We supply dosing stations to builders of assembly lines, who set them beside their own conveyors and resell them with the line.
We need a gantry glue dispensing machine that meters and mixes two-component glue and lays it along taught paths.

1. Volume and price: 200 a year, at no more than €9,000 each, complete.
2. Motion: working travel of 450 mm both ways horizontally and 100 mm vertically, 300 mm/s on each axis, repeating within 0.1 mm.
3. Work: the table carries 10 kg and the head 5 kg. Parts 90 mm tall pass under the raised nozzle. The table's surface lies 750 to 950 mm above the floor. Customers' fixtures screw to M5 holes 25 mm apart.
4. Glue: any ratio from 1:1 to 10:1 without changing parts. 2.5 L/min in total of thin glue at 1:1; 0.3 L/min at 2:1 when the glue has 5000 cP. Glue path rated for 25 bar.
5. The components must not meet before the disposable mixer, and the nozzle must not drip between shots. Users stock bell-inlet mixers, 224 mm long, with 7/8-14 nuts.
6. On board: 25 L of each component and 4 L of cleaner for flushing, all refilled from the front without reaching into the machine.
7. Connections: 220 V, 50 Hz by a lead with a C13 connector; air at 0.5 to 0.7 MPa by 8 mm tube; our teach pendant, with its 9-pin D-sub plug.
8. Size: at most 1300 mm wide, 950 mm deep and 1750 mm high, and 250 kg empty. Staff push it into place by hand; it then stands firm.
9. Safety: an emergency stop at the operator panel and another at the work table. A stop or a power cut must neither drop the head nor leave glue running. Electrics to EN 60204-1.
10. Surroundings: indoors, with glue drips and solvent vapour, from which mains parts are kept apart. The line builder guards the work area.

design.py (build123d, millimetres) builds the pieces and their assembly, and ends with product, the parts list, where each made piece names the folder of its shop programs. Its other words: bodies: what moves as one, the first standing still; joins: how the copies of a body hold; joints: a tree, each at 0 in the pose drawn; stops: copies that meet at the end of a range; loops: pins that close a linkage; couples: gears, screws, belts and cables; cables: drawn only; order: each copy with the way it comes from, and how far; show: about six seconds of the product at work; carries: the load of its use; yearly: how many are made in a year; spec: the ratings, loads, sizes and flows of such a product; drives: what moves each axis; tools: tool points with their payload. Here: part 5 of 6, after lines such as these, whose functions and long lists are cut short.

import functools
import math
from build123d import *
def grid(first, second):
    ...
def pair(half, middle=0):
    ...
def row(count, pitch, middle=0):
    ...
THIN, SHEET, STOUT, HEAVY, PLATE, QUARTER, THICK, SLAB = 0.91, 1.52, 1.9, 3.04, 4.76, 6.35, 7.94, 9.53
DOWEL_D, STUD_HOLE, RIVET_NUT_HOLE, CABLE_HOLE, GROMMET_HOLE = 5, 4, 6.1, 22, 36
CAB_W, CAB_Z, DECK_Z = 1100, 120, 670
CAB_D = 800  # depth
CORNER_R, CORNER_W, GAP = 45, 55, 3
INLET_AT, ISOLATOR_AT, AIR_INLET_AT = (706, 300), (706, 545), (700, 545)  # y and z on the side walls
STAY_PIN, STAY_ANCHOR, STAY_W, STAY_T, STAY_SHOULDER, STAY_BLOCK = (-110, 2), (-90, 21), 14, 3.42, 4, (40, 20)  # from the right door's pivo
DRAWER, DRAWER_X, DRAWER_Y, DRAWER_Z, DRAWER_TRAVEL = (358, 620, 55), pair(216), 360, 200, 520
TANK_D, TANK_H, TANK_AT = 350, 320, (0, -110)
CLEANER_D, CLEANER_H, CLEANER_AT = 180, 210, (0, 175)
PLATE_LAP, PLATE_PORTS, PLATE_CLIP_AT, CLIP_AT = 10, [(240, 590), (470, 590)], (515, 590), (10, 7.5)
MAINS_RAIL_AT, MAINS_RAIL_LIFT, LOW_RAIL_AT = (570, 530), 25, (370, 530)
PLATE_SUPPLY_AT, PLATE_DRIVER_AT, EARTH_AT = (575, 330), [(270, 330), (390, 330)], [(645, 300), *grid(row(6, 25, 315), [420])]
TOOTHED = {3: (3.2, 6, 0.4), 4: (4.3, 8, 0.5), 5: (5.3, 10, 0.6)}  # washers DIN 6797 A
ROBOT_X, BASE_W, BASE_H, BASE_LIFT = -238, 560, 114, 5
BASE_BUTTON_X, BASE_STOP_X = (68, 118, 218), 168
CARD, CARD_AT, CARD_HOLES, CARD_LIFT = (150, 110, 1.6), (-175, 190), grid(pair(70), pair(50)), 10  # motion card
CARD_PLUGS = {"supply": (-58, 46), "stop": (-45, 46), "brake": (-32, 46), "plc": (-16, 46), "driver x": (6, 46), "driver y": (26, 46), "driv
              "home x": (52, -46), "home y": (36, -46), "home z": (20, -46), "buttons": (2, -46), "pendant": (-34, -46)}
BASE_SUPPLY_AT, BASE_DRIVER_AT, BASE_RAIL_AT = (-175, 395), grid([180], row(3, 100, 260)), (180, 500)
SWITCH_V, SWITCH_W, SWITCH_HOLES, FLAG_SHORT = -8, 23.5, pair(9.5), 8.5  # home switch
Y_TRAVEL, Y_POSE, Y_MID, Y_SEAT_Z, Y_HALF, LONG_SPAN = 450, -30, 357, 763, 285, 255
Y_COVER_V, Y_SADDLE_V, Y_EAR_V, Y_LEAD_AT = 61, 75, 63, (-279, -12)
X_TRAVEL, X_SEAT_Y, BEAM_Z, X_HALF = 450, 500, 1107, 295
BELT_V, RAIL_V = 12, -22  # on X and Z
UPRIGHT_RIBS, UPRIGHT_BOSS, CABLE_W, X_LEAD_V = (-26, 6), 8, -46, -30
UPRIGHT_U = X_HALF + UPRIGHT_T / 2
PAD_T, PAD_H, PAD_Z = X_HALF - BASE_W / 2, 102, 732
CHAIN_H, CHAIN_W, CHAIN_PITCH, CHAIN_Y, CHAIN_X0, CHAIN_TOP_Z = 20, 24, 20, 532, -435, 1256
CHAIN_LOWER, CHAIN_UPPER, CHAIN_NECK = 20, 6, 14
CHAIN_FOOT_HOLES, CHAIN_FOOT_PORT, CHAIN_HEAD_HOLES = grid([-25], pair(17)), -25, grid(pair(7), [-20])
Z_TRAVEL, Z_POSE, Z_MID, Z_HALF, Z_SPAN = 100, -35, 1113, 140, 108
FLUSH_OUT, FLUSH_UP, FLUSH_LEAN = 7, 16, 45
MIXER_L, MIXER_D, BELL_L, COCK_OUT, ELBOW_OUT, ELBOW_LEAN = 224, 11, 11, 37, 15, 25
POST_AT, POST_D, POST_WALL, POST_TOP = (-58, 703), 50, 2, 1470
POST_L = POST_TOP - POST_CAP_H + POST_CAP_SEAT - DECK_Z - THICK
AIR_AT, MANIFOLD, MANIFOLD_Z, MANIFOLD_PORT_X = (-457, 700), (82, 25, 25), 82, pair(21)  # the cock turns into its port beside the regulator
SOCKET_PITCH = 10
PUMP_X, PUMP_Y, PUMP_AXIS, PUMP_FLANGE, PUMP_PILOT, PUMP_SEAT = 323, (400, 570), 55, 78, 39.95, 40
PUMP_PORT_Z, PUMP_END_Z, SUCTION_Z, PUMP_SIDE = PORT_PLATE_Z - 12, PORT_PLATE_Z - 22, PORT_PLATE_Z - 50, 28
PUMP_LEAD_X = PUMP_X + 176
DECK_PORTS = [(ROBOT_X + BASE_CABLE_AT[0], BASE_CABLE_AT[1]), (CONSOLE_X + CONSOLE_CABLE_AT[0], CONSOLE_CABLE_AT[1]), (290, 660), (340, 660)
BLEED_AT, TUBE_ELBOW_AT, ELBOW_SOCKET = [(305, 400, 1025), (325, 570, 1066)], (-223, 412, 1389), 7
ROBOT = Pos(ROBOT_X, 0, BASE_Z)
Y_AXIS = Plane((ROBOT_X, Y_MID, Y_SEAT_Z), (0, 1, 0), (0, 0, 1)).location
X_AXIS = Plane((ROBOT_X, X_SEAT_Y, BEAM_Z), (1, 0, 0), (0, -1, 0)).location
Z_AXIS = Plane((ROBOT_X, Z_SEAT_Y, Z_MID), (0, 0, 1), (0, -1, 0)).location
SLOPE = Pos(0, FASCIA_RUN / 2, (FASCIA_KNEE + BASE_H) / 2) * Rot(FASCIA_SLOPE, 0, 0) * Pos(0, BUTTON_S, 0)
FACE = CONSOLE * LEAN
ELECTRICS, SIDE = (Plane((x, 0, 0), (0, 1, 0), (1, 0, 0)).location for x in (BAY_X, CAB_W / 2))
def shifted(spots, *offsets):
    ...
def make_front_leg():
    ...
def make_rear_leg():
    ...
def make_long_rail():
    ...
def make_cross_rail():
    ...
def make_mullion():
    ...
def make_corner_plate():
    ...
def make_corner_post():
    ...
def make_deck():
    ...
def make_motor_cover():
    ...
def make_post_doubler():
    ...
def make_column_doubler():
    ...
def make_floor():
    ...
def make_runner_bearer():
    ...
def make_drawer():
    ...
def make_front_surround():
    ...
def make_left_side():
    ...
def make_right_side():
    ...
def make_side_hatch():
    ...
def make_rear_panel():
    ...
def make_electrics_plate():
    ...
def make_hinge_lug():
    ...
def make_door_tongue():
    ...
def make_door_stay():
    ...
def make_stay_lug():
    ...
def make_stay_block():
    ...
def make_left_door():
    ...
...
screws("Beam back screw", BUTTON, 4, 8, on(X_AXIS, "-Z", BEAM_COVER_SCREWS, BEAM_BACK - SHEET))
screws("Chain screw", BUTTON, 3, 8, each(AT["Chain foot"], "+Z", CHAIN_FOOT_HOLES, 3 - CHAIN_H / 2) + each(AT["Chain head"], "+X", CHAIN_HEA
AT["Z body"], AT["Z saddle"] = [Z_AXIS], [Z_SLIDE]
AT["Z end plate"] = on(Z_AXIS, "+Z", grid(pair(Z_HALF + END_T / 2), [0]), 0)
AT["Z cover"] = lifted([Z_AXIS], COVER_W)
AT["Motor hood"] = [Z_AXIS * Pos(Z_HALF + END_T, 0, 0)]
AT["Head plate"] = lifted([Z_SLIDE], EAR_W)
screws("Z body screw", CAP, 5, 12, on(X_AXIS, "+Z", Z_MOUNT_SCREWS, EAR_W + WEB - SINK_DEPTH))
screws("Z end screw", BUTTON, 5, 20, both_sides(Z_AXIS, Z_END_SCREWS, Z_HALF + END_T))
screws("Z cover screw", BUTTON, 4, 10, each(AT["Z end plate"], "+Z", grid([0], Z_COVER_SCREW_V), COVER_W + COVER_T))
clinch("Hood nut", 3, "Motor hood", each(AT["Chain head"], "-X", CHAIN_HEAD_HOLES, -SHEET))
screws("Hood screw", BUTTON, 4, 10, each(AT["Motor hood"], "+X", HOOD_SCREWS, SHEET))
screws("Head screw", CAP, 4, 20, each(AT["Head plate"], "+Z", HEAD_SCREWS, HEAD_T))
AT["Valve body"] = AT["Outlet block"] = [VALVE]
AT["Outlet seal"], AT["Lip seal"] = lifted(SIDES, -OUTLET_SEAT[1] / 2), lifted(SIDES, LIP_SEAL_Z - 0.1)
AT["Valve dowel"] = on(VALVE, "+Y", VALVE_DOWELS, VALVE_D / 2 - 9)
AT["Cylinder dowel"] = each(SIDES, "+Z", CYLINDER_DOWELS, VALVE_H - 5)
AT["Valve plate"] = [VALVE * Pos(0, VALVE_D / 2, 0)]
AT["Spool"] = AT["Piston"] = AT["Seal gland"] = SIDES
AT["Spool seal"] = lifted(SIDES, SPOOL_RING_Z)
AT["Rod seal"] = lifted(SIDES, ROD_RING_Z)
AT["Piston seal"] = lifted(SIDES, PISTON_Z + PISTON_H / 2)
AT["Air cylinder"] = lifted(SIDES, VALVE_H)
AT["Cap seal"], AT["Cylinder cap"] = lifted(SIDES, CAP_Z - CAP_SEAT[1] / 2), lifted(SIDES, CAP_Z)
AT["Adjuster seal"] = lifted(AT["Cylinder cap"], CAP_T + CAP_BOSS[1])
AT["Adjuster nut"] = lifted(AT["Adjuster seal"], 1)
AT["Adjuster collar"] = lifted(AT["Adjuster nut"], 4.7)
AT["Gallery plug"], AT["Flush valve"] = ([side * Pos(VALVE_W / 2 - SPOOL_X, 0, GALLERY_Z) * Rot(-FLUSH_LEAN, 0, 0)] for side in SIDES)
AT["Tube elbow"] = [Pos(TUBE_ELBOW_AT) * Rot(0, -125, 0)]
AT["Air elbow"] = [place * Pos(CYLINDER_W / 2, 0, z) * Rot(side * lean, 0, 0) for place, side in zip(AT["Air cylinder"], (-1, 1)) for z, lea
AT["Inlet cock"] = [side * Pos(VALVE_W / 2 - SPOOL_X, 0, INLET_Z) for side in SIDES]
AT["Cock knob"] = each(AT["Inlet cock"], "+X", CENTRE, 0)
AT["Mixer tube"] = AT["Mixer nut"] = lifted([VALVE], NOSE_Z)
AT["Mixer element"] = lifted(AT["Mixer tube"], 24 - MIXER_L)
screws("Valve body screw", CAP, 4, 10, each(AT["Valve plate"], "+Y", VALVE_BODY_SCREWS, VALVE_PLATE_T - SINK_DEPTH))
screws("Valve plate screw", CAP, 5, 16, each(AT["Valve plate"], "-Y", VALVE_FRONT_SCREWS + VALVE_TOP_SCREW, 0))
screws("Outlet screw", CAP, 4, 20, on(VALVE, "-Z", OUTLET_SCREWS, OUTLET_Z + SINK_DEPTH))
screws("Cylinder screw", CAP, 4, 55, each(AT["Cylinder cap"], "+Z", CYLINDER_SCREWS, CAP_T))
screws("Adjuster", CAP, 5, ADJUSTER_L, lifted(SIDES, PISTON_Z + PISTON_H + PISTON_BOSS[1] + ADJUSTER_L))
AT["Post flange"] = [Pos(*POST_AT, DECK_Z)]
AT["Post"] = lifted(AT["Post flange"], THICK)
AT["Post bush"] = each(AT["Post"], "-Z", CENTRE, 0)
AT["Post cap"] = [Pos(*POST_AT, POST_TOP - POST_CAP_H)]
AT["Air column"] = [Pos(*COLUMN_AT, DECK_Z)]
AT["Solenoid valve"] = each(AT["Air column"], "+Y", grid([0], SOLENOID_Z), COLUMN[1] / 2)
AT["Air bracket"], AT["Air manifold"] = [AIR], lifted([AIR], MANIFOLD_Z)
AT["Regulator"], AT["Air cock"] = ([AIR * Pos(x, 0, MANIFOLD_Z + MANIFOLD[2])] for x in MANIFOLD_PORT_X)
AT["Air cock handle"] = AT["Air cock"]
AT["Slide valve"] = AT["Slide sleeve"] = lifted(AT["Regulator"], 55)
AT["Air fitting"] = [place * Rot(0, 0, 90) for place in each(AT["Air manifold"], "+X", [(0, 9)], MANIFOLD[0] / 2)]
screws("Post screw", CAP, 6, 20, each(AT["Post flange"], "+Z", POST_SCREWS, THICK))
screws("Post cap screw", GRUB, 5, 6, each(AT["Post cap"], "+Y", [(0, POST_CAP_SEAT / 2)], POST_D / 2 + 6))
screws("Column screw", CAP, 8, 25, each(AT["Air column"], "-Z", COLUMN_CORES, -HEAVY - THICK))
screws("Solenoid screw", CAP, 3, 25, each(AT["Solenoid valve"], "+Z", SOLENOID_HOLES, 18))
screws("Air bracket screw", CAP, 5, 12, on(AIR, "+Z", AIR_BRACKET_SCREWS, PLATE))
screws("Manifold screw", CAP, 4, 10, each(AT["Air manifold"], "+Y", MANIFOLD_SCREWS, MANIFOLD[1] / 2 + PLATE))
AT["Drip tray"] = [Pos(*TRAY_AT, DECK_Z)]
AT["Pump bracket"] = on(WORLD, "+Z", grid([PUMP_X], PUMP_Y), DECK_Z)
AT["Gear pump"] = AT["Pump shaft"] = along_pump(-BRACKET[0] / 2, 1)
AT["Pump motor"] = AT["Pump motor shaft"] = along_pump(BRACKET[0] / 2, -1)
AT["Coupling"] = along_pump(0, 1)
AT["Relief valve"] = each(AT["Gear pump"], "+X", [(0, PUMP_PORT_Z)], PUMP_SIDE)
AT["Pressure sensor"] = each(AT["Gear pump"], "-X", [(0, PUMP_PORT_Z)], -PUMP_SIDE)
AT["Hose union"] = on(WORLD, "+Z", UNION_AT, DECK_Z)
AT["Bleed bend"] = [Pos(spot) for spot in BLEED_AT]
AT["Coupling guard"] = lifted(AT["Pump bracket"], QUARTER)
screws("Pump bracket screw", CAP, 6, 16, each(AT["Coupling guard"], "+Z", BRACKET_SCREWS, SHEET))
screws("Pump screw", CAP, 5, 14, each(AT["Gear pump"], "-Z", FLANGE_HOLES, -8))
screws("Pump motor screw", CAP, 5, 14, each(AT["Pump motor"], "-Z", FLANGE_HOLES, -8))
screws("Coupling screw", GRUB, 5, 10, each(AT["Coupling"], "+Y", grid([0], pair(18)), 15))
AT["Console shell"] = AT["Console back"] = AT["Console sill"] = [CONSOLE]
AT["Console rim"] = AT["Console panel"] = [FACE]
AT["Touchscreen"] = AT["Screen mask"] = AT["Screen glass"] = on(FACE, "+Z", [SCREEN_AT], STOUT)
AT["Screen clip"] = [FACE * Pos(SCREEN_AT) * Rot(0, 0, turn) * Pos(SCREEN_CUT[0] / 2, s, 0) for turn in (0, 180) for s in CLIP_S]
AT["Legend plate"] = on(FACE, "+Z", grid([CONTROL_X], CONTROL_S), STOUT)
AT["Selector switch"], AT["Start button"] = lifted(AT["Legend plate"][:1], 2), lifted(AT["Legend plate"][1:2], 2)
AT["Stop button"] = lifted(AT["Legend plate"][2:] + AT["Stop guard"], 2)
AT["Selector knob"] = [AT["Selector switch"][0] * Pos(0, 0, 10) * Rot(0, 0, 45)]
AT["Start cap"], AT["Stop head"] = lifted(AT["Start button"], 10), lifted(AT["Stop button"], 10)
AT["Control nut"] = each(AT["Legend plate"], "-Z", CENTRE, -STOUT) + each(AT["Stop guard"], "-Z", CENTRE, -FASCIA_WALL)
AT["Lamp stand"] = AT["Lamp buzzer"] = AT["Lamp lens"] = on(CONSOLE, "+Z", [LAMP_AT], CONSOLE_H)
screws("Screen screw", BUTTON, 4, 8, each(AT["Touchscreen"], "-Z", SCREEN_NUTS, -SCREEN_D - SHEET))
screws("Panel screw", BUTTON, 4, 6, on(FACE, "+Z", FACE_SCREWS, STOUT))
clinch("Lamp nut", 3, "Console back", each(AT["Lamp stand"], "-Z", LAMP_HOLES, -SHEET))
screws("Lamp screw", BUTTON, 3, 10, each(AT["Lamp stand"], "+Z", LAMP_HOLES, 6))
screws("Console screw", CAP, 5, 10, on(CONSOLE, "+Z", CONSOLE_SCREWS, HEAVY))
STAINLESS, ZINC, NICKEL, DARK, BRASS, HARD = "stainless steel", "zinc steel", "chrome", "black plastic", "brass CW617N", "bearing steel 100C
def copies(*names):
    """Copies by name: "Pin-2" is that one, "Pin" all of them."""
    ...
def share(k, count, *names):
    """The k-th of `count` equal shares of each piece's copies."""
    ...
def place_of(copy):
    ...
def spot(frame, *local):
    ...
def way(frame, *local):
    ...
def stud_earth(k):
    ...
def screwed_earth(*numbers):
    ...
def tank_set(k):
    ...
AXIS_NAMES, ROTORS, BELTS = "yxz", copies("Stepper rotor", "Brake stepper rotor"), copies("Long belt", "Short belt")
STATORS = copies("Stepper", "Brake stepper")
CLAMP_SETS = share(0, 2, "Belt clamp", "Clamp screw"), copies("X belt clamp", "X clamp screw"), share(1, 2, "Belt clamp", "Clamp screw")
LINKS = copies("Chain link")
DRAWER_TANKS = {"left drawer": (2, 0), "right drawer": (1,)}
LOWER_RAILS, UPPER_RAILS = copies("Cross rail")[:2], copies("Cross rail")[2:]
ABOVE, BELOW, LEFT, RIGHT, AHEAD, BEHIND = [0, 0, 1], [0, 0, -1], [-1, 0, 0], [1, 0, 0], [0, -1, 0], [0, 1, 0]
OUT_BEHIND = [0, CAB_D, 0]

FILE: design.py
def put(side, travel, *names):
    """Each name in turn, from one side; a list goes in as one step."""
    return [{"put": copies(name) if isinstance(name, str) else copies(*name), "from": side, "travel": travel} for name in names]


def fit(*names, travel=30, local=(0, 0, 1)):
    """Copies that go in along their own axis, one step for each direction."""
    steps = {}
    for copy in copies(*names):
        name = copy.rpartition("-")[0]
        steps.setdefault((name, *way(place_of(copy), *local)), []).append(copy)
    return [{"put": some, "from": side, "travel": SCREWS[name][2] + 8 if name in SCREWS else travel} for (name, *side), some in steps.items()]


def reach_in(names, *moves):
    """Copies that go in round a corner: the moves lead from their places out through an opening."""
    return [{"put": copies(*names), "path": moves}]


def group(name, side, travel, steps):
    return [{"group": name, "steps": [{"put": steps[0]["put"]}, *steps[1:]]}, {"put": ["@" + name], "from": side, "travel": travel}]


def belt_drive(k):
    """Motor with its pulley and idler with its plate, both through the web from behind. Clamp and jaw are screwed onto the belt on the bench;
    the belt is laid over both wheels before the idler's plate is drawn out to its screws."""
    mine, a = functools.partial(share, k, 3), AXIS_NAMES[k]
    out, back = way(FRAMES[k], 0, 0, 1), way(FRAMES[k], 0, 0, -1)
    lower, upper = zip(mine("Bearing inner"), mine("Bearing outer"))
    clamped = put(way(FRAMES[k], 0, 1, 0), 10, CLAMP_SETS[k][0]) + put(back, 30, BELTS[k]) + put(way(FRAMES[k], 0, 1, 0), 10, mine("Clamp jaw")) + fit(*mine("Jaw screw"))
    wheel = put(out, 0, mine("Idler")) + put(back, 20, lower) + put(out, 25, mine("Idler spacer"), upper)
    return [*group(f"{a} motor", back, 45, put(out, 40, [STATORS[k], ROTORS[k]], mine("Pulley")) + fit(*mine("Pulley screw"))), *fit(*mine("Motor screw")),
            *group(f"{a} tensioner", back, 45, put(out, 20, mine("Idler plate"), mine("Idler post")) + group(f"{a} idler", out, 20, wheel) + fit(*mine("Idler axle"))),
            *group(f"{a} belt", out, 60, clamped), *fit(*mine("Idler plate screw"))]


def carriage(k):
    """Blocks onto the rail's end; then the saddle, which is screwed to them and to the belt's clamp."""
    mine, a = functools.partial(share, k, 3), AXIS_NAMES[k].upper()
    out, back = way(FRAMES[k], 0, 0, 1), way(FRAMES[k], 0, 0, -1)
    steps = put(back, 30, f"{a} saddle", mine("Home flag")) + fit(*mine("Flag screw", "Saddle dowel"))
    return put(way(FRAMES[k], 1, 0, 0), HALVES[k] + 110, f"{a} block-1", f"{a} block-2") + group(f"{a} saddle", out, 60, steps) + fit(f"{a} block screw", *CLAMP_SETS[k][1:])


def home_switch(k):
    return fit(f"Home switch-{k + 1}", local=(1, 0, 0)) + fit(*share(k, 3, "Switch screw"))


def valve_side(k):
    mine, a = functools.partial(share, k, 2), "ab"[k]
    return [*group(f"spool {a}", ABOVE, 90, put(ABOVE, 40, mine("Spool"), mine("Spool seal"))), *put(BELOW, 20, *mine("Lip seal", "Seal gland", "Outlet seal")),
            *group(f"cylinder {a}", ABOVE, 30, put(BELOW, 15, mine("Air cylinder"), mine("Rod seal"))), *group(f"piston {a}", ABOVE, 70, put(ABOVE, 20, mine("Piston"), mine("Piston seal"))),
            *put((LEFT, RIGHT)[k], 20, mine("Inlet cock", "Cock knob"), mine("Air elbow"))]


def earthed(k):
    pin, *stack = stud_earth(k)
    return fit(pin, local=(0, 0, -1)) + fit(*stack)


def pump_unit(k):
    mine = functools.partial(share, k, 2)
    return group(f"pump {'ab'[k]}", ABOVE, 120, put(LEFT, 60, mine("Pump bracket"), mine("Gear pump", "Pump shaft")) + put(RIGHT, 100, mine("Coupling"), mine("Pump motor", "Pump motor shaft"))
                 + fit(*mine("Pump screw", "Pump motor screw", "Coupling screw", "Relief valve", "Pressure sensor")))


def din_rail(k, *cases):
    return fit(*share(k - 1, 4, "DIN rail", "DIN rail screw"), *cases)


def drawer(k, name, tanks):
    """Both slides onto their bearers; the tanks are bolted to the drawer on the bench."""
    mine = functools.partial(share, k, 2)
    sides = (2 * k, 1), (2 * k + 1, -1)
    slides = [step for n, _ in sides for step in put(BEHIND, CAB_D, share(n, 4, "Runner", "Runner slide"))]
    loaded = fit(*mine("Drawer", "Drawer nut"))
    for n in tanks:
        loaded += group(f"tank {n + 1}", ABOVE, 80, fit(*tank_set(n), travel=260)) + fit(*share(n, 3, "Tank screw"))
    return [*slides, *[step for n, side in sides for step in reach_in(share(n, 4, "Runner screw"), [30 * side, 0, 0], OUT_BEHIND)], *group(name, BEHIND, CAB_D, loaded),
            *[step for n, side in sides for step in reach_in(share(n, 4, "Drawer screw"), [14 * side, 0, 0], [0, 0, 45], [-25 * side, 0, 0], OUT_BEHIND)]]


CABINET_STEPS = [
    *put(ABOVE, 60, "Long rail-1", "Front leg"), *put(BEHIND, 60, LOWER_RAILS, "Long rail-2", "Rear leg"), *put(BELOW, 30, "Corner plate"),
    *put(ABOVE, 520, "Floor"), *group("electrics plate", ABOVE, 520, fit("Electrics plate", "Plate nut")), *put(ABOVE, 60, "Mullion"),
    *[step for k in range(4) for step in group(f"bearer {k + 1}", ABOVE, 520, fit(*share(k, 4, "Runner bearer", "Bearer nut")))],
    *put(ABOVE, 60, share(1, 2, "Long rail"), UPPER_RAILS), *put(AHEAD, 50, "Hinge lug", "Stay block"),
    *group("deck", ABOVE, 30, put(BELOW, 20, "Deck", "Deck nut M4", "Deck nut M5", "Deck nut M6", "Post doubler", "Column doubler")), *put(AHEAD, 30, "Front surround", share(0, 2, "Corner post")),
    *put(BEHIND, 30, share(1, 2, "Corner post")), *put(LEFT, 30, "Left side"), *group("right side", RIGHT, 30, fit("Right side", "Inlet nut", "Side nut")),
    *[step for k in range(4) for step in put(BELOW, 30, share(k, 4, "Caster plate", "Caster fork", "Caster wheel"))], *put(BELOW, 130, "Caster screw"),
    *[step for k in range(4) for step in group(f"foot {k + 1}", BELOW, 50, put(ABOVE, 110, share(k, 4, "Foot", "Foot pad"), share(k, 4, "Foot nut"), share(k, 4, "Foot lock nut")))],
    *fit("Rivet nut", local=(0, 0, -1)), *fit("Grommet", "Plate grommet", "Door magnet", "Air inlet", "Hose union", *copies("Panel nut")[3:], travel=40),
    *put(RIGHT, 60, "Filter fan", "Mains inlet", ["Isolator", "Isolator knob"]), *fit("Fan screw", "Inlet screw", "Rail standoff"),
    *din_rail(1, "Breaker", "Terminal block"), *din_rail(4, "Contactor-1", "Fuse block-1"),
    *fit("Power supply-1", *share(0, 2, "Supply screw"), *copies("Stepper driver")[:2], *copies("Driver screw")[:4], *screwed_earth(*range(8, 15)), "Cable clip-1", "Clip screw-1"),
]
Y_STEPS = [
    *put(ABOVE, 40, "Y bed", "Y rail"), *fit("Y rail screw"), *belt_drive(0), *carriage(0),
    *group("Y front end", AHEAD, 40, fit("Y end plate-1", "Buffer-1", "Buffer-2", "Buffer screw-1", "Buffer screw-2") + home_switch(0)),
    *group("Y rear end", BEHIND, 40, fit("Y end plate-2", "Buffer-3", "Buffer-4", "Buffer screw-3", "Buffer screw-4")), *fit("Y end screw", "Tension screw-1"),
]
FASCIA_STEPS = [
    *put(AHEAD, 40, "Fascia", ["Rocker bezel", "Rocker"], "Pendant socket"), *fit(*screwed_earth(7), "Socket screw", "Metal button", *copies("Panel nut")[:3], "Stop guard", travel=35),
    *put(way(SLOPE, 0, 0, 1), 90, ["Stop button-2", "Stop head-2"]), *fit("Control nut-4", travel=45),
]
BEAM_STEPS = [*put(AHEAD, 40, "Beam", "X rail"), *fit("X rail screw"), *belt_drive(1), *put(AHEAD, 20, "Slot seal"), *carriage(1)]
VALVE_STEPS = [
    *fit("Valve body", "Valve dowel", "Cylinder dowel"), *put(BEHIND, 20, "Valve plate"), *fit("Valve body screw"), *valve_side(0), *valve_side(1), *put(ABOVE, 30, "Cap seal", "Cylinder cap"),
    *fit("Cylinder screw", "Adjuster seal", "Adjuster nut", "Adjuster collar", "Adjuster"), *put(BELOW, 40, "Outlet block"), *fit("Outlet screw"), *fit("Gallery plug", "Flush valve", local=(1, 0, 0)),
    *put(BELOW, 20, ["Mixer tube", "Mixer element"]), *put(BELOW, MIXER_L + 20, "Mixer nut"),
]
ROBOT_STEPS = [
    *put(BELOW, 20, "Bottom plate", "Base spacer"), *group("Y axis", ABOVE, 60, Y_STEPS), *fit("Y foot screw"),
    *fit("Standoff", "Motion card", "Card screw", "Power supply-2", *share(1, 2, "Supply screw"), *copies("Stepper driver")[2:], *copies("Driver screw")[4:]), *din_rail(2, "Contactor-2", "Fuse block-2"),
    *fit(*screwed_earth(5, 6), *copies("Cable clip")[1:], *copies("Clip screw")[1:]),
    *put(LEFT, 30, "Cheek-1"), *put(RIGHT, 30, "Cheek-2"), *fit("Cheek washer", "Cheek screw"), *group("fascia", AHEAD, 90, FASCIA_STEPS), *fit("Fascia screw", "Pad dowel"),
    *put(LEFT, 30, "Upright pad-1"), *put(RIGHT, 30, "Upright pad-2"),
    *group("left upright", LEFT, 30, fit("Left upright", "Upright grommet-1", "Buffer-5", "X buffer screw-1") + home_switch(1)), *fit(*share(0, 2, "Upright sleeve", "Upright bolt")),
    *group("beam", RIGHT, 40, BEAM_STEPS), *fit(*share(0, 2, "Beam screw")),
    *group("right upright", RIGHT, 30, fit("Right upright", "Upright grommet-2", "Buffer-6", "X buffer screw-2")), *fit(*share(1, 2, "Upright sleeve", "Upright bolt", "Beam screw"), "X tension screw", "Pad bush", "Pendant hook"),
]
CLOSING_STEPS = [
    *reach_in(["Top cover-1"], [-12, 0, 0], [0, 0, 80]), *reach_in(["Top cover-2"], [12, 0, 0], [0, 0, 80]), *fit("Top cover washer", "Top cover screw"),
    *put(BEHIND, 20, "Base back"), *fit("Base back washer", "Base back screw"), *put(ABOVE, 20, "Upright cap"), *put(BEHIND, 20, "Beam back"),
    *fit("Upright cap screw", "Beam back screw", "Beam cover", "Beam cover screw", "Y cover", "Y cover screw", "Table", "Table screw"),
    *group("Z axis", AHEAD, 140, put(AHEAD, 40, "Z body", "Z rail") + fit("Z rail screw") + belt_drive(2)), *fit("Z body screw"), *carriage(2),
    *group("Z lower end", BELOW, 40, fit("Z end plate-1", "Buffer-7", "Buffer screw-5")),
    *group("Z upper end", ABOVE, 40, fit("Z end plate-2", "Buffer-8", "Buffer screw-6") + home_switch(2)), *fit("Z end screw", "Tension screw-2", "Z cover", "Z cover screw"),
    *group("hood", ABOVE, 90, fit("Motor hood", "Hood nut")), *put(ABOVE, 90, "Chain foot"), *put(RIGHT, 20, "Chain head"), *fit("Hood screw", "Chain screw"),
    *[{"put": [link], "in_place": "opened"} for link in LINKS],
    *fit("Head plate", "Head screw"), *group("valve", AHEAD, 60, VALVE_STEPS), *put(AHEAD, 70, "Valve plate screw", "Tube elbow"),
]
OFF_FACE = way(FACE, 0, 0, 1)
PANEL_STEPS = [
    *put(OFF_FACE, 50, "Console panel", ["Touchscreen", "Screen mask", "Screen glass"], "Legend plate", ["Selector switch", "Selector knob"], ["Start button", "Start cap"], ["Stop button-1", "Stop head-1"]),
    *fit("Screen clip", local=(0, 0, -1), travel=40), *fit("Screen screw"), *fit(*copies("Control nut")[:3], travel=45),
]
CONSOLE_STEPS = [
    *fit("Console sill", "Console shell"), *put(OFF_FACE, 30, "Console rim"), *group("console back", BEHIND, 200, fit("Console back", "Lamp nut")),
    *put(ABOVE, 20, ["Lamp stand", "Lamp buzzer", "Lamp lens"]), *fit("Lamp screw"),
]
ORDER = [
    *group("cabinet", ABOVE, 50, CABINET_STEPS), *group("robot", ABOVE, 60, ROBOT_STEPS), *fit("Robot washer", "Robot bolt"), *CLOSING_STEPS,
    *pump_unit(0), *pump_unit(1), *put(ABOVE, 100, "Coupling guard"), *fit("Pump bracket screw", "Bleed bend"), *put(BEHIND, 500, "Drip tray"),
    *group("post", ABOVE, 40, fit("Post flange", "Post")), *put(ABOVE, POST_L + 20, "Post screw"), *fit("Post cap", "Post cap screw", travel=40),
    *fit("Air column"), *reach_in(["Column screw", "Post bush", "Motor cover"], [0, 0, -80], OUT_BEHIND), *reach_in(["Motor cover screw"], [0, 0, -80], OUT_BEHIND), *fit("Solenoid valve", "Solenoid screw", "Air bracket", "Air bracket screw"),
    *group("air set", ABOVE, 60, put(ABOVE, 20, "Air manifold", "Regulator", ["Air cock", "Air cock handle"], ["Slide valve", "Slide sleeve"]) + fit("Air fitting")), *fit("Manifold screw"),
    *din_rail(3, "PLC", "Safety relay"), *group("console", ABOVE, 140, CONSOLE_STEPS),
    *[step for k, side in enumerate((1, -1)) for step in reach_in(share(k, 2, "Console screw"), [0, 0, 170], [60 * side, 0, 0], [0, -300, 0])],  # through the open face
    *group("panel", OFF_FACE, 60, PANEL_STEPS), *fit("Panel screw", "Pivot washer"),
    *group("left door", AHEAD, 40, put(BEHIND, 20, "Left door", "Door tongue", "Stay lug-1") + earthed(1)),
    *group("right door", AHEAD, 60, put(BEHIND, 20, "Right door", "Stay lug-2") + earthed(2) + put(AHEAD, 50, ["Lock body", "Lock handle"]) + fit("Lock screw")),
    *fit("Pivot screw", travel=20), *put(BEHIND, 20, "Lock cam"), *fit("Cam screw"), *reach_in(["Door stay"], [0, 0, -40], OUT_BEHIND), *fit("Stay screw"),
    *[step for k, (name, tanks) in enumerate(DRAWER_TANKS.items()) for step in drawer(k, name, tanks)],
    *group("rear panel", BEHIND, 40, fit("Rear panel") + earthed(3)), *group("side hatch", RIGHT, 40, fit("Side hatch") + earthed(4)), *fit("Rear panel screw", "Hatch screw"),
]


# ---------------------------------------------------------------- cables and hoses
def bodies_and_points(route):
    """A body's name in a route holds for the points after it."""
    body, out = "frame", []
    for item in route:
        if isinstance(item, str):
            body = item
        else:
            out.append((body, Vector(*item)))
    return out


def laid(d, *route):
    """Straight runs between the corners, with bends of a good three diameters' radius."""
    stops = bodies_and_points(route)
    runs = [b - a for (_, a), (_, b) in zip(stops, stops[1:])]
    through = [(*stops[0], runs[0].normalized())]
    for k, ((body, corner), before, after) in enumerate(zip(stops[1:], runs, runs[1:])):
        room = min(before.length * (0.95 if k == 0 else 0.49), after.length * (0.95 if k == len(runs) - 2 else 0.49))
        reach = min(room, max(2 * d, 3.4 * d * math.tan(math.radians(before.get_angle(after)) / 2)))
        through += [(body, corner + run.normalized() * reach * side, run.normalized()) for run, side in ((before, -1), (after, 1))]
    return through + [(*stops[-1], runs[-1].normalized())]


def hung(first, *route):
    """A free curve through the points, which leaves along `first` and arrives along the last item."""
    stops = bodies_and_points(route[:-1])
    runs = [(b - a).normalized() for (_, a), (_, b) in zip(stops, stops[1:])]
    ways = [Vector(*first), *(a + b for a, b in zip(runs, runs[1:])), Vector(*route[-1])]
    return [(body, at, heading.normalized()) for (body, at), heading in zip(stops, ways)]


def cable(d, finish, through):
    return {"d": d, "finish": finish, "through": [[body, [round(c, 2) for c in at], [round(c, 3) for c in heading]] for body, at, heading in through]}


def wire(d, finish, *route):
    return cable(d, finish, laid(d, *route))


POWER, SIGNAL, EARTH, RED, BLUE = "black rubber", "grey plastic", "#7fb52c plastic", "#d8322c plastic", "#2f86d0 plastic"
AIR_TUBE, GLUE_HOSE, BRAIDED = "#e4e7e7 plastic", "#cfcbc4 plastic", "#c9c3c6 plastic"
plate, base, face, y_axis, x_axis, z_axis = (functools.partial(spot, frame) for frame in (ELECTRICS, ROBOT, FACE, Y_AXIS, X_AXIS, Z_AXIS))
SLACK_Z = DRAWER_Z + DRAWER[2] + 15
LOOP_Z = spot(AT["Chain foot"][0])[2], CHAIN_TOP_Z
LOOP_X = CHAIN_X0 + CHAIN_LOWER * CHAIN_PITCH, ROBOT_X + HOOD_V + CHAIN_NECK + CHAIN_UPPER * CHAIN_PITCH


def plug(name, height):
    """From a keyed plug on the motion card straight up."""
    (x, y), = shifted([CARD_PLUGS[name]], CARD_AT)
    return base(x, y, SLAB + CARD_LIFT + CARD[2]), base(x, y, height)


def port(k, dx, dy, *levels):
    return [(DECK_PORTS[k][0] + dx, DECK_PORTS[k][1] + dy, z) for z in levels]


def tail(place, length, dx=0):
    return spot(place, dx, 0, -length), spot(place, dx, 0, -length - 14)

def chain_loop(lane):
    y, r = CHAIN_Y + lane, (LOOP_Z[1] - LOOP_Z[0]) / 2
    return [("frame", Vector(LOOP_X[0] + 10, y, LOOP_Z[0]), Vector(1, 0, 0)), ("frame", Vector(LOOP_X[0] + 10 + 0.7 * r, y, LOOP_Z[0] + 0.3 * r), Vector(0.707, 0, 0.707)),
            ("carriage", Vector(LOOP_X[1] + 10, y, LOOP_Z[1]), Vector(-1, 0, 0))]


def up_the_bridge(lane, shift=0):
    """From the base through the left pad and upright into the beam."""
    u, w = shift - UPRIGHT_U - 1, CABLE_W - lane
    return x_axis(-235, PAD_Z - BEAM_Z - shift, w), x_axis(u, PAD_Z - BEAM_Z - shift, w), x_axis(u, -shift, w)


def to_z_axis(d, finish, lane, start, end):
    x, y = CHAIN_X0 + CHAIN_FOOT_PORT - 1, CHAIN_Y + lane
    rise = laid(d, *start, *up_the_bridge(lane), (x - 50, X_SEAT_Y - CABLE_W + lane, BEAM_Z), (x, y, BEAM_Z), (x, y, LOOP_Z[0]), (LOOP_X[0], y, LOOP_Z[0]))
    return cable(d, finish, rise + chain_loop(lane) + laid(d, "carriage", (LOOP_X[1], y, LOOP_Z[1]), (ROBOT_X + 35, y, LOOP_Z[1]), *end))


def arch(dx, dy):
    """From the top of the post to where the sleeve opens, above the head."""
    stations = (("frame", (*POST_AT, POST_TOP - 14), (0, 0, 1)), ("frame", (-90, 638, 1537), (-0.44, -0.88, 0.15)), ("carriage", (-170, 470, 1503), (-0.42, -0.72, -0.55)),
                ("carriage", (-199, 424, 1448), (-0.34, -0.55, -0.76)))
    across = Vector(0.89, -0.45, 0)
    return [(body, Vector(at) + across * dx + Vector(heading).cross(across) * dy, Vector(heading)) for body, at, heading in stations]


def up_the_post(d, lane, start, z):
    """Under the deck at height z, round a slack loop that the head draws on, up the post and through the sleeve."""
    x, y = POST_AT[0] + lane[0], POST_AT[1] + lane[1]
    far = x + math.copysign(90, start[-1][0] - x)
    return laid(d, *start, (far, y, z), (far, y, z - 170), (x, y, z - 170), (x, y, POST_TOP - 60)) + arch(*lane)


def to_valve(d, finish, lane, start, z, swing, fitting, mouth):
    rise = up_the_post(d, lane, start, z)
    return cable(d, finish, rise + hung(rise[-1][2], "carriage", rise[-1][1], "head", swing, spot(fitting, *mouth), way(fitting, 0, 0, -1))[1:])


def from_drawer(start, y, rise):
    """Rearward from a tank's fitting, and down through a loop that pays out the drawer's travel; the loop ends at the point `rise`."""
    x, _, z = start[-1]
    return [list(DRAWER_TANKS)[x > 0], *start, "frame", (x, y, z), (x, y, SLACK_Z), (*rise[:2], SLACK_Z), rise]


def to_tank(regulator, socket, y):
    outlet = spot(AT["Air fitting"][0], 0, socket, 20)
    return wire(6, AIR_TUBE, *from_drawer([spot(regulator, 0, out, 25) for out in (30, 60)], y, *port(5, 0, outlet[1] - AIR_AT[1], outlet[2])), outlet)


def through_plate(k, dy, dz, low):
    """Up the electrics plate from height `low`, and out through its k-th grommet."""
    y, z = PLATE_PORTS[k][0] + dy, PLATE_PORTS[k][1] + dz
    return [plate(y, low, 30 + dz), plate(y, z, 30 + dz), plate(y, z, -22)]


def to_console(dx, dy, low, x, z):
    """Up through the deck into the console, and to a rear terminal of PLC or safety relay."""
    return [*port(1, dx, dy, low, z), (DECK_PORTS[1][0] + dx, 236, z), (x, 236, z), (x, 215 if x < 385 else 219.5, z)]


def lug(k):
    """Out of the crimp of the k-th earth lug."""
    return [spot(AT["Earth lug"][k - 1], 0, along, 2) for along in (12, 30)]


# Supply rails
#   220 V, 2.3 A: inlet, main switch, earth-leakage breaker 6 A, terminals; on to the cabinet supply, and by the rocker switch to the robot supply. The main switch cuts the whole machine.
#   Earth: the inlet's core has a screw of its own on the welded frame; side hatch, rear panel, both doors, robot base and fascia each have their own wire and lugs.
#   24 V, 14.6 A, cabinet supply, by Fuse block-1: each pump driver (4 A, fuse 6.3 A) behind Contactor-1; PLC, screen, lamp and sensors (1 A, fuse 2 A);
#       safety relay, with the contactors' coils and the three solenoids behind it (0.8 A, fuse 1.6 A); fan (fuse 0.5 A).
#   24 V, 14.6 A, robot supply, by Fuse block-2: each axis driver (3 A, fuse 5 A) and the Z brake (0.2 A, fuse 0.5 A), each behind a pole of Contactor-2;
#       the motion card (0.2 A, fuse 1 A), which makes its own 5 V.
# Y, X and Z motors: Stepper driver-3, -4 and -5, four cores of 0.5 mm2; X by the right upright, Z by the left upright and the chain. They have no encoders.
# Z brake: lifted only while Contactor-2 is in and the card's brake output is on; by the chain. Home switches and base buttons: the card's inputs.
# Paths are taught with a pendant, an accessory that plugs into the base's socket, and are kept in the card's memory.
# Pump motors: Stepper driver-1 and -2, four cores of 0.75 mm2, pulsed by the PLC. Solenoids, lamp, level and pressure sensors, start button and selector: the PLC.
# Stop: both buttons lie in series in both channels of the safety relay. It drops both contactors, so that all five motors are dead and the brake sets, and takes the supply
#   from the PLC's solenoid outputs, so that the air shuts both spools. PLC and card are told. It pulls in again only by the base's reset button, with both contactors proved open.
CABLES = [
    # Earth: inlet to the plate; from there to hatch, doors, rear panel, robot base and terminals; from the base to its fascia
    wire(3, EARTH, plate(698, 296, 73), plate(698, 296, 45), plate(675, 350, 20), plate(645, 350, 2.5), *lug(8)[::-1]),
    wire(3, EARTH, *lug(9), plate(252, 450, 70), plate(262, 215, 70), plate(235, 215, 85), *lug(4)[::-1]),
    *[wire(3, EARTH, *lug(9 + k), *through_plate(0, -11, 8 * k - 12, 465), (415, 215, 606 + 4 * k), (x, 180, 606 + 4 * k), (x, 140, 440), (x, 60, 440), *lug(k)[::-1]) for k, x in ((1, -440), (2, 440))],
    wire(3, EARTH, *lug(12), *through_plate(1, -8, -6, 465), (425, 750, 584), (425, 750, 470), (350, 790, 470), *lug(3)[::-1]),
    wire(3, EARTH, *lug(13), *through_plate(1, -8, 6, 465), *port(0, -8, 0, 608, 705), base(105, 635, 25), *lug(5)[::-1]),
    wire(3, EARTH, *lug(14), plate(521, 480, 50), plate(521, 506, 50)),
    wire(3, EARTH, *lug(6), base(110, 80, 36), base(100, 30, 40), base(95, 13.5, 59), *lug(7)[::-1]),
    # Mains
    wire(6, POWER, plate(706, 300, 73), plate(706, 300, 45), plate(706, 470, 55), plate(706, 523, 55)),
    wire(6, POWER, plate(706, 567, 55), plate(706, 605, 55), plate(615, 605, 50), plate(615, 571, 50)),
    wire(4, POWER, plate(615, 489, 50), plate(615, 470, 50), plate(566, 470, 50), plate(566, 506, 50)),
    wire(5, POWER, plate(552, 506, 42), plate(552, 480, 42), plate(603, 462, 19), plate(603, 433, 19)),
    wire(6, POWER, plate(556, 554, 52), plate(556, 590, 52), plate(556, 590, 7.5), plate(470, 590, 7.5), plate(470, 590, -40), *port(0, 0, 8, 604, 720),
         base(100, 580, 45), base(80, 540, 17), base(80, 150, 17), base(130, 115, 27), base(165, 85, 27), base(165, 38, 27)),
    wire(6, POWER, base(175, 38, 17), base(175, 105, 17), base(-85, 105, 17), base(-85, 530, 17), base(-140, 530, 29), base(-140, 498, 29)),
    # 24 V in the cabinet: supply to the fuses; on to contactor and pump drivers, fan, PLC and safety relay; and the pump motors
    wire(6, RED, plate(540, 433, 19), plate(540, 462, 19), plate(421, 462, 19), plate(421, 500, 19)),
    wire(5, RED, plate(389, 560, 25), plate(389, 590, 25), plate(350, 590, 25), plate(350, 568, 25)),
    *[wire(4, RED, plate(335 + 12 * k, 492, 45), plate(335 + 12 * k, 410, 45), plate(a + 62, 390, 45), plate(a + 62, b - 14, 45), plate(a + 62, b - 14, 17), plate(a + 43, b - 14, 17))
      for k, (a, b) in enumerate(PLATE_DRIVER_AT)],
    wire(3, RED, plate(421, 560, 15), plate(421, 618, 15), plate(195, 618, 15), plate(195, 440, 45), plate(167, 440, 45), plate(167, 440, 67)),
    *[wire(4, RED, plate(y, 560, 30), plate(y, 605, 30), plate(290, 605, 30), *through_plate(0, dy, 9, 0)[1:], *to_console(dx, 6, 599, x, 700)) for y, dy, dx, x in ((401, 3, 9, 378), (411, -3, 4, 405))],
    *[wire(6, POWER, plate(a + 43, b - 34, 17), plate(a + 68, b - 34, 17), plate(a + 68, 250 - 10 * k, 17), plate(220 - 8 * k, 250 - 10 * k, 17), plate(220 - 8 * k, 480, 17), *through_plate(0, 9, 8 * k - 4, 540),
           *port(4, 0, 10 * k - 5, 586 + 8 * k, 725), *[(PUMP_LEAD_X + 29 + 10 * k, turn, 725) for turn in (290 + 10 * k, y + 65)], (PUMP_LEAD_X, y + 65, 725), (PUMP_LEAD_X, y + 35.5, 725))
      for k, ((a, b), y) in enumerate(zip(PLATE_DRIVER_AT, PUMP_Y))],
    # PLC
    *[wire(4, SIGNAL, plate(a + 43, b + 26, 17), plate(a + 58, b + 26, 17), plate(a + 58, 398 + 6 * k, 17), *through_plate(0, 6 * k - 3, -9, 398 + 6 * k), *to_console(9 - 5 * k, 0, 581, 366 - 8 * k, 708 + 6 * k))
      for k, (a, b) in enumerate(PLATE_DRIVER_AT)],
    wire(5, SIGNAL, *tail(AT["Touchscreen"][0], 29), (323, 95, 700), (323, 125, 700)),
    *[wire(3, SIGNAL, *tail(AT[name][0], 42, dx), (x + dx, 100, 700), (x + dx, 125, 700)) for name, x in (("Selector switch", 344), ("Start button", 361)) for dx in pair(4)],
    wire(4, SIGNAL, *tail(AT["Lamp stand"][0], 0), (519, 112, 780), (380, 105, 710), (380, 125, 710)),
    wire(4, SIGNAL, *plug("plc", 60), base(-120, 300, 60), base(100, 560, 55), *port(0, 8, 0, 730, 612), *to_console(-1, 0, 612, 345, 720)),
    *[wire(3, SIGNAL, *from_drawer([spot(sensor, 0, 0, 26), spot(sensor, 0, 0, 42), spot(sensor, *aside, 42)], 735 + 4 * k, (spot(sensor)[0] + 90, 735 + 4 * k, 604 + 4 * k)), *to_console(-6, 8 - 4 * k, 604 + 4 * k, 290 + 8 * k, 690))
      for k, (sensor, aside) in enumerate(zip(PROBES, ((0, -45), (0, -45), (-25, 0))))],
    *[wire(3, SIGNAL, spot(sensor, 0, 0, 40), spot(sensor, 0, 0, 55), (*spot(sensor, 0, 0, 55)[:2], 785), (416, spot(sensor, 0, 0, 55)[1], 785), *port(4, -9, 6 * k - 3, 785, 630), *to_console(-11, 4 - 4 * k, 630, 322 + 8 * k, 695))
      for k, sensor in enumerate(AT["Pressure sensor"])],
    *[wire(2, (RED, POWER)[k % 2], spot(valve, -11, s, 11), spot(valve, -55, s, 11), *port(5, 8, 2 * k - 3, 700, 616), (300, 300 + 2 * k, 616), *to_console(2 * k - 3, -11, 616, 260 + 7 * k, 684))
      for k, (valve, s) in enumerate(grid(AT["Solenoid valve"], pair(3, 60)))],
    *[wire(2, finish, *from_drawer([spot(AT["Cleaner valve"][0], dx, -24, 62)], 748, (-120, 748 + dx, 620)), *to_console(dx, 12, 620, 314 + dx, 684)) for finish, dx in zip((RED, POWER), pair(3))],
    # Stop: from the safety relay through both buttons and back; the reset button; from the relay to each contactor's coil and mirror contact, and to the PLC
    wire(4, RED, (405, 120.5, 730), (405, 100, 730), (450, 100, 800), *tail(AT["Stop button"][0], 42, -4)[::-1]),
    wire(4, RED, *tail(AT["Stop button"][0], 42, 4), *port(1, 9, -6, 800, 620), *port(0, 0, -9, 620, 770), base(140, 110, 90), *tail(AT["Stop button"][1], 42, -4)[::-1]),
    wire(4, RED, *tail(AT["Stop button"][1], 42, 4), base(250, 110, 60), base(250, 580, 60), *port(0, 7, -7, 735, 616), *to_console(4, -6, 616, 405, 730)),
    wire(3, SIGNAL, *tail(AT["Metal button"][1], 30, 4), base(105, 110, 70), base(105, 570, 70), *port(0, -7, -7, 745, 608), *to_console(-6, -6, 608, 391, 730)),
    wire(4, RED, base(185, 538, 50), base(185, 575, 50), *port(0, 0, 0, 725, 604), *to_console(-1, -6, 604, 398, 738)),
    wire(4, RED, plate(320, 568, 25), plate(320, 590, 25), *through_plate(0, 0, 0, 0)[1:], *to_console(-1, 6, 590, 398, 724)),
    wire(4, RED, (391, 120.5, 720), (391, 92, 720), (362, 92, 720), (362, 125, 720)),
    # Robot base: supply to the fuses; on to card and contactor; from the contactor to the card's brake feed and stop input, and to the drivers
    wire(6, RED, base(-194, 498, 29), base(-194, 525, 29), base(-170, 550, 62), base(100, 555, 62), base(134, 560, 30), base(134, 530, 30)),
    wire(3, RED, base(118, 470, 30), base(118, 445, 30), base(100, 430, 50), *plug("supply", 48)[::-1]),
    wire(6, RED, base(146, 470, 30), base(146, 448, 30), base(146, 448, 76), base(146, 564, 76), base(165, 564, 36), base(165, 538, 36)),
    wire(3, SIGNAL, base(162, 462, 55), base(162, 435, 55), base(-150, 280, 66), *plug("stop", 66)[::-1]),
    *[wire(4, RED, base(172 + 10 * k, 462, 58), base(172 + 10 * k, 440, 58), base(194, y + 59, 58), base(194, y + 59, 26), base(194, y + 43, 26)) for k, (_, y) in enumerate(BASE_DRIVER_AT)],
    *[wire(4, SIGNAL, *plug(f"driver {a}", 54), base(154, y + 59, 56), base(154, y + 59, 26), base(154, y + 43, 26)) for a, (_, y) in zip(AXIS_NAMES, BASE_DRIVER_AT)],
    *[wire(3, SIGNAL, *tail(button, 30), base(x, 88, 46), base(-150, 88, 46), *plug("buttons", 46)[::-1]) for button, x in zip(AT["Metal button"], BASE_BUTTON_X)],
    wire(4, SIGNAL, base(-178, 22, 19), base(-178, 70, 19), base(-209, 110, 45), *plug("pendant", 45)[::-1]),
    # Axes
    wire(5, POWER, base(218, 203, 26), base(218, 221, 26), base(218, 221, 68), base(100, 250, 68), base(100, 480, 29), base(0, 530, 29), base(0, 576.5, 29)),
    wire(3, SIGNAL, y_axis(*Y_LEAD_AT, SWITCH_W - 3.5), y_axis(*Y_LEAD_AT, -36), base(-139, 100, 52), *plug("home y", 52)[::-1]),
    wire(5, POWER, base(218, 303, 26), base(218, 321, 26), base(218, 321, 68), base(235, 400, 68), x_axis(235, PAD_Z - BEAM_Z, CABLE_W), x_axis(UPRIGHT_U + 1, PAD_Z - BEAM_Z, CABLE_W),
         x_axis(UPRIGHT_U + 1, X_LEAD_V, CABLE_W), x_axis(195, X_LEAD_V, CABLE_W), x_axis(195, BELT_V, -59), x_axis(219.5, BELT_V, -59)),
    wire(3, SIGNAL, *plug("home x", 72), base(-215, 480, 72), *up_the_bridge(0, -6), x_axis(-280, 6, CABLE_W), x_axis(-283, 28, CABLE_W), x_axis(-283, 28, SWITCH_W), x_axis(-285, 10.7, SWITCH_W)),
    to_z_axis(5, POWER, 0, (base(218, 403, 26), base(218, 425, 26), base(218, 425, 68), base(-180, 440, 68)), ((ROBOT_X + 42, 507, 1221), (ROBOT_X + 23.5, 507, 1221))),
    to_z_axis(3, RED, -5, (*plug("brake", 56), base(-235, 480, 57)), ((ROBOT_X + 35, 527, 1221), (ROBOT_X + 15, 527, 1221))),
    to_z_axis(3, SIGNAL, 4, (*plug("home z", 78), base(-222, 480, 78)), ((ROBOT_X + 35, 536, 1186), z_axis(72, 38, -45), z_axis(72, 38, 8), z_axis(130, 38, SWITCH_W), z_axis(130, 26.7, SWITCH_W))),
    cable(CHAIN_H, DARK, chain_loop(0)),

    # Air: inlet to slide valve, 27 behind the table's rear end; cock to the solenoids, manifold to the tanks
    cable(8, AIR_TUBE, laid(8, *tail(AT["Air inlet"][0], 22), (-420, 725, AIR_INLET_AT[1]), *port(6, 0, 0, AIR_INLET_AT[1], 700))
          + hung((0, 0, 1), *port(6, 0, 0, 720), (-232, 714, 860), (-292, 714, 950), (-390, 706, 962), spot(AT["Slide valve"][0], 0, 0, 70), (-0.3, 0, -1))),
    *[cable(6, AIR_TUBE, hung((-0.15, 0, 1), spot(AT["Air cock"][0], 0, dy, 31), (-440, 725 + dy, 915), (-364, 775 + dy, 972), (-294, 806 + dy, 935), (0, 0, -1))
            + laid(6, (-294, 806 + dy, 930), spot(valve, -8, 0, 52), spot(valve, -8, 0, 30))) for valve, dy in zip(AT["Solenoid valve"], row(2, -SOCKET_PITCH))],
    *map(to_tank, AT["Tank regulator"], row(3, SOCKET_PITCH), (690, 750, 680)),
    # Cleaner: from its solenoid valve up the post to the check valve on the outlet block, so that a flush washes out only one gallery and the mixer
    cable(4, AIR_TUBE, up_the_post(4, (0, -10), from_drawer([spot(AT["Cleaner valve"][0], 0, -28, 30)], 680, (-190, 680, 575)), 575)
          + [("carriage", Vector(*spot(AT["Tube elbow"][0], 0, 0, -ELBOW_SOCKET)), Vector(*way(AT["Tube elbow"][0], 0, 0, 1)))]),
    cable(4, AIR_TUBE, hung(way(AT["Tube elbow"][0], -1, 0, 0), "carriage", spot(AT["Tube elbow"][0], -ELBOW_SOCKET, 0, 0), "head", (-186, 355, 1290), (-172, 346, 1190), (-182, 346, 1130),
                            spot(AT["Flush valve"][0], FLUSH_OUT, 0, FLUSH_UP), way(AT["Flush valve"][0], 0, 0, -1))),
    # Glue, in 1/2 inch hose: from each tank through a loop for its drawer to a bleed bend, on to the pump, and over to a union in the deck
    wire(19, BRAIDED, "left drawer", spot(AT["Tank valve"][0], 0, -50, 30), "frame", (DRAWER_X[0], 620, 567), (-20, 620, 567), (-20, 620, 320), *port(2, 0, 0, 320, 830), (345, 410, 850), spot(AT["Bleed bend"][0], 14, 0, -27)),
    wire(19, BRAIDED, "right drawer", spot(AT["Tank valve"][1], 0, -50, 30), "frame", (DRAWER_X[1], 520, 567), (110, 550, 280), *port(3, 0, 0, 280, 770), (380, 590, 900), (364, 570, 985), spot(AT["Bleed bend"][1], 14, 0, -27)),
    *[cable(19, BRAIDED, hung((-0.41, 0, -0.91), spot(bend, -17, 0, -27), (x, y - 25, 900), (x - 52, y - 25, 820), spot(pump, 0, 36, SUCTION_Z), (-0.4, 0, -1)))
      for bend, pump, x, y in zip(AT["Bleed bend"], AT["Gear pump"], (243, 252), PUMP_Y)],
    *[cable(19, BRAIDED, hung((0.2, 0, 1), spot(pump, 0, 44, PUMP_PORT_Z), (290, y + 45, top - 62), (425, y + 90, top), (520, (y + 90 + union.position.Y) / 2, 860), spot(union, 0, 0, 34), (-0.2, 0, -1)))
      for pump, union, y, top in zip(AT["Gear pump"], AT["Hose union"], PUMP_Y, (936, 954))],
    # Up the post, in one sleeve: both glue hoses (braided PTFE, bore 7.5), four air tubes and the cleaner's tube
    cable(26, "black rubber", arch(0, 0)),
    *[to_valve(10, GLUE_HOSE, (lane, -3), (spot(union, 0, 0, -26), spot(union, 0, 0, -80)), DECK_Z - 80, swing, cock, (COCK_OUT, 0, 58))
      for union, cock, lane, swing in zip(AT["Hose union"], AT["Inlet cock"], pair(5.1), ((-287, 345, 1322), (-187, 365, 1345)))],
    *[to_valve(6, finish, lane, (spot(AT["Solenoid valve"][k // 2], 6, 14 * (k % 2) - 7, 30), spot(AT["Solenoid valve"][k // 2], 6, 14 * (k % 2) - 7, 52), (-205, 807, 760 + 8 * k), *port(6, *seat, 760 + 8 * k, 612 - 7 * k)), 612 - 7 * k, swing, AT["Air elbow"][k], (ELBOW_OUT, 0, 16))
      for k, (finish, seat, lane, swing) in enumerate(zip((RED, BLUE) * 2, grid(pair(6), pair(6)), ((-3, 8), (-8.5, 5), (3, 8), (8.5, 5)), ((-272, 322, 1325), (-255, 355, 1350), (-187, 335, 1325), (-194, 360, 1350))))],
]


def placed(name, piece):
    return [place * piece for place in AT[name]]


if __name__ == "__main__":
    assembly = Compound(children=[
        *placed("Corner plate", make_corner_plate()),  # Corner plate
        *placed("Corner post", make_corner_post()),  # Corner post
        *placed("Front leg", make_front_leg()),  # Front leg
        *placed("Rear leg", make_rear_leg()),  # Rear leg
        *placed("Long rail", make_long_rail()),  # Long rail
        *placed("Cross rail", make_cross_rail()),  # Cross rail
        AT["Mullion"][0] * make_mullion(),  # Mullion-1
        AT["Deck"][0] * make_deck(),  # Deck-1
        AT["Motor cover"][0] * make_motor_cover(),  # Motor cover-1
        *placed("Motor cover screw", make_screw(*SCREWS["Motor cover screw"])),  # Motor cover screw
        AT["Floor"][0] * make_floor(),  # Floor-1
        AT["Post doubler"][0] * make_post_doubler(),  # Post doubler-1
        AT["Column doubler"][0] * make_column_doubler(),  # Column doubler-1
        *placed("Plate nut", make_clinch_nut(4)),  # Plate nut
        *placed("Inlet nut", make_clinch_nut(3)),  # Inlet nut
        *placed("Side nut", make_clinch_nut(4)),  # Side nut
        *placed("Deck nut M4", make_clinch_nut(4)),  # Deck nut M4
        *placed("Deck nut M5", make_clinch_nut(5)),  # Deck nut M5
        *placed("Deck nut M6", make_clinch_nut(6)),  # Deck nut M6
        AT["Front surround"][0] * make_front_surround(),  # Front surround-1
        AT["Left side"][0] * make_left_side(),  # Left side-1
        AT["Right side"][0] * make_right_side(),  # Right side-1
        AT["Rear panel"][0] * make_rear_panel(),  # Rear panel-1
        AT["Electrics plate"][0] * make_electrics_plate(),  # Electrics plate-1
        AT["Side hatch"][0] * make_side_hatch(),  # Side hatch-1
        *placed("Hatch screw", make_screw(*SCREWS["Hatch screw"])),  # Hatch screw
        *placed("Plate grommet", make_grommet(GROMMET_HOLE, SHEET)),  # Plate grommet
        *placed("Grommet", make_grommet(GROMMET_HOLE, HEAVY)),  # Grommet
        *placed("Caster plate", make_caster_plate()),  # Caster plate
        *placed("Caster fork", make_caster_fork()),  # Caster fork
        *placed("Caster wheel", make_caster_wheel()),  # Caster wheel
        *placed("Foot", make_foot()),  # Foot
        *placed("Foot pad", make_foot_pad()),  # Foot pad
        *placed("Foot nut", make_nut(12, 18, 10.8)),  # Foot nut
        *placed("Foot lock nut", make_nut(12, 18, 6)),  # Foot lock nut
        AT["Filter fan"][0] * make_filter_fan(),  # Filter fan-1
        AT["Mains inlet"][0] * make_mains_inlet(),  # Mains inlet-1
        AT["Isolator"][0] * make_isolator(),  # Isolator-1
        AT["Isolator knob"][0] * make_isolator_knob(),  # Isolator knob-1
        AT["Air inlet"][0] * make_air_inlet(),  # Air inlet-1
        *placed("Caster screw", make_screw(*SCREWS["Caster screw"])),  # Caster screw
        *placed("Rear panel screw", make_screw(*SCREWS["Rear panel screw"])),  # Rear panel screw
        *placed("Fan screw", make_screw(*SCREWS["Fan screw"])),  # Fan screw
        *placed("Inlet screw", make_screw(*SCREWS["Inlet screw"])),  # Inlet screw
        *placed("Hinge lug", make_hinge_lug()),  # Hinge lug
        *placed("Pivot washer", make_ring(6.4, 12, GAP)),  # Pivot washer
        *placed("Pivot screw", make_shoulder_screw(5)),  # Pivot screw
        AT["Left door"][0] * make_left_door(),  # Left door-1
        AT["Right door"][0] * make_right_door(),  # Right door-1
        *placed("Door magnet", make_door_magnet()),  # Door magnet
        *placed("Rivet nut", make_ring(4, RIVET_NUT_HOLE, 10)),  # Rivet nut
        AT["Door tongue"][0] * make_door_tongue(),  # Door tongue-1
        *placed("Stay lug", make_stay_lug()),  # Stay lug
        *placed("Stay block", make_stay_block()),  # Stay block
        *placed("Door stay", make_door_stay()),  # Door stay
        *placed("Stay screw", make_shoulder_screw(STAY_SHOULDER)),  # Stay screw
        AT["Lock body"][0] * make_lock_body(),  # Lock body-1
        AT["Lock handle"][0] * make_lock_handle(),  # Lock handle-1
        AT["Lock cam"][0] * make_lock_cam(),  # Lock cam-1
        *placed("Lock screw", make_screw(*SCREWS["Lock screw"])),  # Lock screw
        AT["Cam screw"][0] * make_screw(*SCREWS["Cam screw"]),  # Cam screw-1
        *placed("Runner bearer", make_runner_bearer()),  # Runner bearer
        *placed("Bearer nut", make_clinch_nut(5)),  # Bearer nut
        *placed("Runner", make_runner()),  # Runner
        *placed("Runner slide", make_runner_slide()),  # Runner slide
        *placed("Runner screw", make_screw(*SCREWS["Runner screw"])),  # Runner screw
        *placed("Drawer", make_drawer()),  # Drawer
        *placed("Drawer nut", make_clinch_nut(6)),  # Drawer nut
        *placed("Drawer screw", make_screw(*SCREWS["Drawer screw"])),  # Drawer screw
        *placed("Glue tank", make_tank(TANK_D, TANK_H)),  # Glue tank
        AT["Cleaner tank"][0] * make_tank(CLEANER_D, CLEANER_H),  # Cleaner tank-1
        *placed("Tank valve", make_tank_valve()),  # Tank valve
        AT["Cleaner valve"][0] * make_cleaner_valve(),  # Cleaner valve-1
        *placed("Tank regulator", make_tank_regulator()),  # Tank regulator
        *placed("Level switch", make_level_switch(250)),  # Level switch
        AT["Cleaner level switch"][0] * make_level_switch(200),  # Cleaner level switch-1
        *placed("Tank screw", make_screw(*SCREWS["Tank screw"])),  # Tank screw
        *placed("DIN rail", make_din_rail()),  # DIN rail
        AT["Breaker"][0] * make_breaker(),  # Breaker-1
        AT["Terminal block"][0] * make_din_unit(56, 48, 46, 9),  # Terminal block-1
        *placed("Contactor", make_din_unit(45, 76, 80, 4)),  # Contactor
        AT["PLC"][0] * make_din_unit(130, 90, 80, 16),  # PLC-1
        AT["Safety relay"][0] * make_din_unit(22.5, 99, 114, 3),  # Safety relay-1
        *placed("Fuse block", make_din_unit(41, 60, 55, 5)),  # Fuse block
        *placed("Rail standoff", make_standoff(4, 8, MAINS_RAIL_LIFT)),  # Rail standoff
        *placed("Power supply", make_power_supply()),  # Power supply
        *placed("Stepper driver", make_stepper_driver()),  # Stepper driver
        *placed("Earth stud", make_earth_stud()),  # Earth stud
        *placed("Earth lug", make_earth_lug()),  # Earth lug
        *placed("Cable clip", make_cable_clip()),  # Cable clip
        *placed("Standoff", make_standoff(3, 5.5, CARD_LIFT)),  # Standoff
        AT["Motion card"][0] * make_motion_card(),  # Motion card-1
        *placed("DIN rail screw", make_screw(*SCREWS["DIN rail screw"])),  # DIN rail screw
        *placed("Supply screw", make_screw(*SCREWS["Supply screw"])),  # Supply screw
        *placed("Driver screw", make_screw(*SCREWS["Driver screw"])),  # Driver screw
        *placed("Earth washer", make_ring(*TOOTHED[4])),  # Earth washer
        *placed("Earth nut", make_nut(4, 7, 3.2)),  # Earth nut
        *placed("Earth screw", make_screw(*SCREWS["Earth screw"])),  # Earth screw
        *placed("Clip screw", make_screw(*SCREWS["Clip screw"])),  # Clip screw
        *placed("Card screw", make_screw(*SCREWS["Card screw"])),  # Card screw
        AT["Bottom plate"][0] * make_bottom_plate(),  # Bottom plate-1
        AT["Fascia"][0] * make_fascia(),  # Fascia-1
        *placed("Base spacer", make_base_spacer()),  # Base spacer
        *placed("Cheek", make_cheek()),  # Cheek
        *placed("Top cover", make_top_cover()),  # Top cover
        AT["Base back"][0] * make_base_back(),  # Base back-1
        AT["Rocker bezel"][0] * make_rocker_bezel(),  # Rocker bezel-1
        AT["Rocker"][0] * make_rocker(),  # Rocker-1
        AT["Pendant socket"][0] * make_pendant_socket(),  # Pendant socket-1
        *placed("Metal button", make_metal_button()),  # Metal button
        *placed("Panel nut", make_nut(19, 22, 3)),  # Panel nut
        AT["Stop guard"][0] * make_stop_guard(),  # Stop guard-1
        *placed("Robot bolt", make_screw(*SCREWS["Robot bolt"])),  # Robot bolt
        *placed("Robot washer", make_ring(6.4, 12, 1.6)),  # Robot washer
        *placed("Cheek washer", make_ring(*TOOTHED[5])),  # Cheek washer
        *placed("Top cover washer", make_ring(*TOOTHED[3])),  # Top cover washer
        *placed("Base back washer", make_ring(*TOOTHED[4])),  # Base back washer
        *placed("Cheek screw", make_screw(*SCREWS["Cheek screw"])),  # Cheek screw
        *placed("Fascia screw", make_screw(*SCREWS["Fascia screw"])),  # Fascia screw
        *placed("Top cover screw", make_screw(*SCREWS["Top cover screw"])),  # Top cover screw
        *placed("Base back screw", make_screw(*SCREWS["Base back screw"])),  # Base back screw
        *placed("Socket screw", make_screw(*SCREWS["Socket screw"])),  # Socket screw
        *placed("Stepper", make_stepper(False)),  # Stepper
        *placed("Stepper rotor", make_rotor()),  # Stepper rotor
        AT["Brake stepper"][0] * make_stepper(True),  # Brake stepper-1
        AT["Brake stepper rotor"][0] * make_rotor(),  # Brake stepper rotor-1
        *placed("Pulley", make_pulley()),  # Pulley
        *placed("Long belt", make_belt(LONG_SPAN)),  # Long belt
        AT["Short belt"][0] * make_belt(Z_SPAN),  # Short belt-1
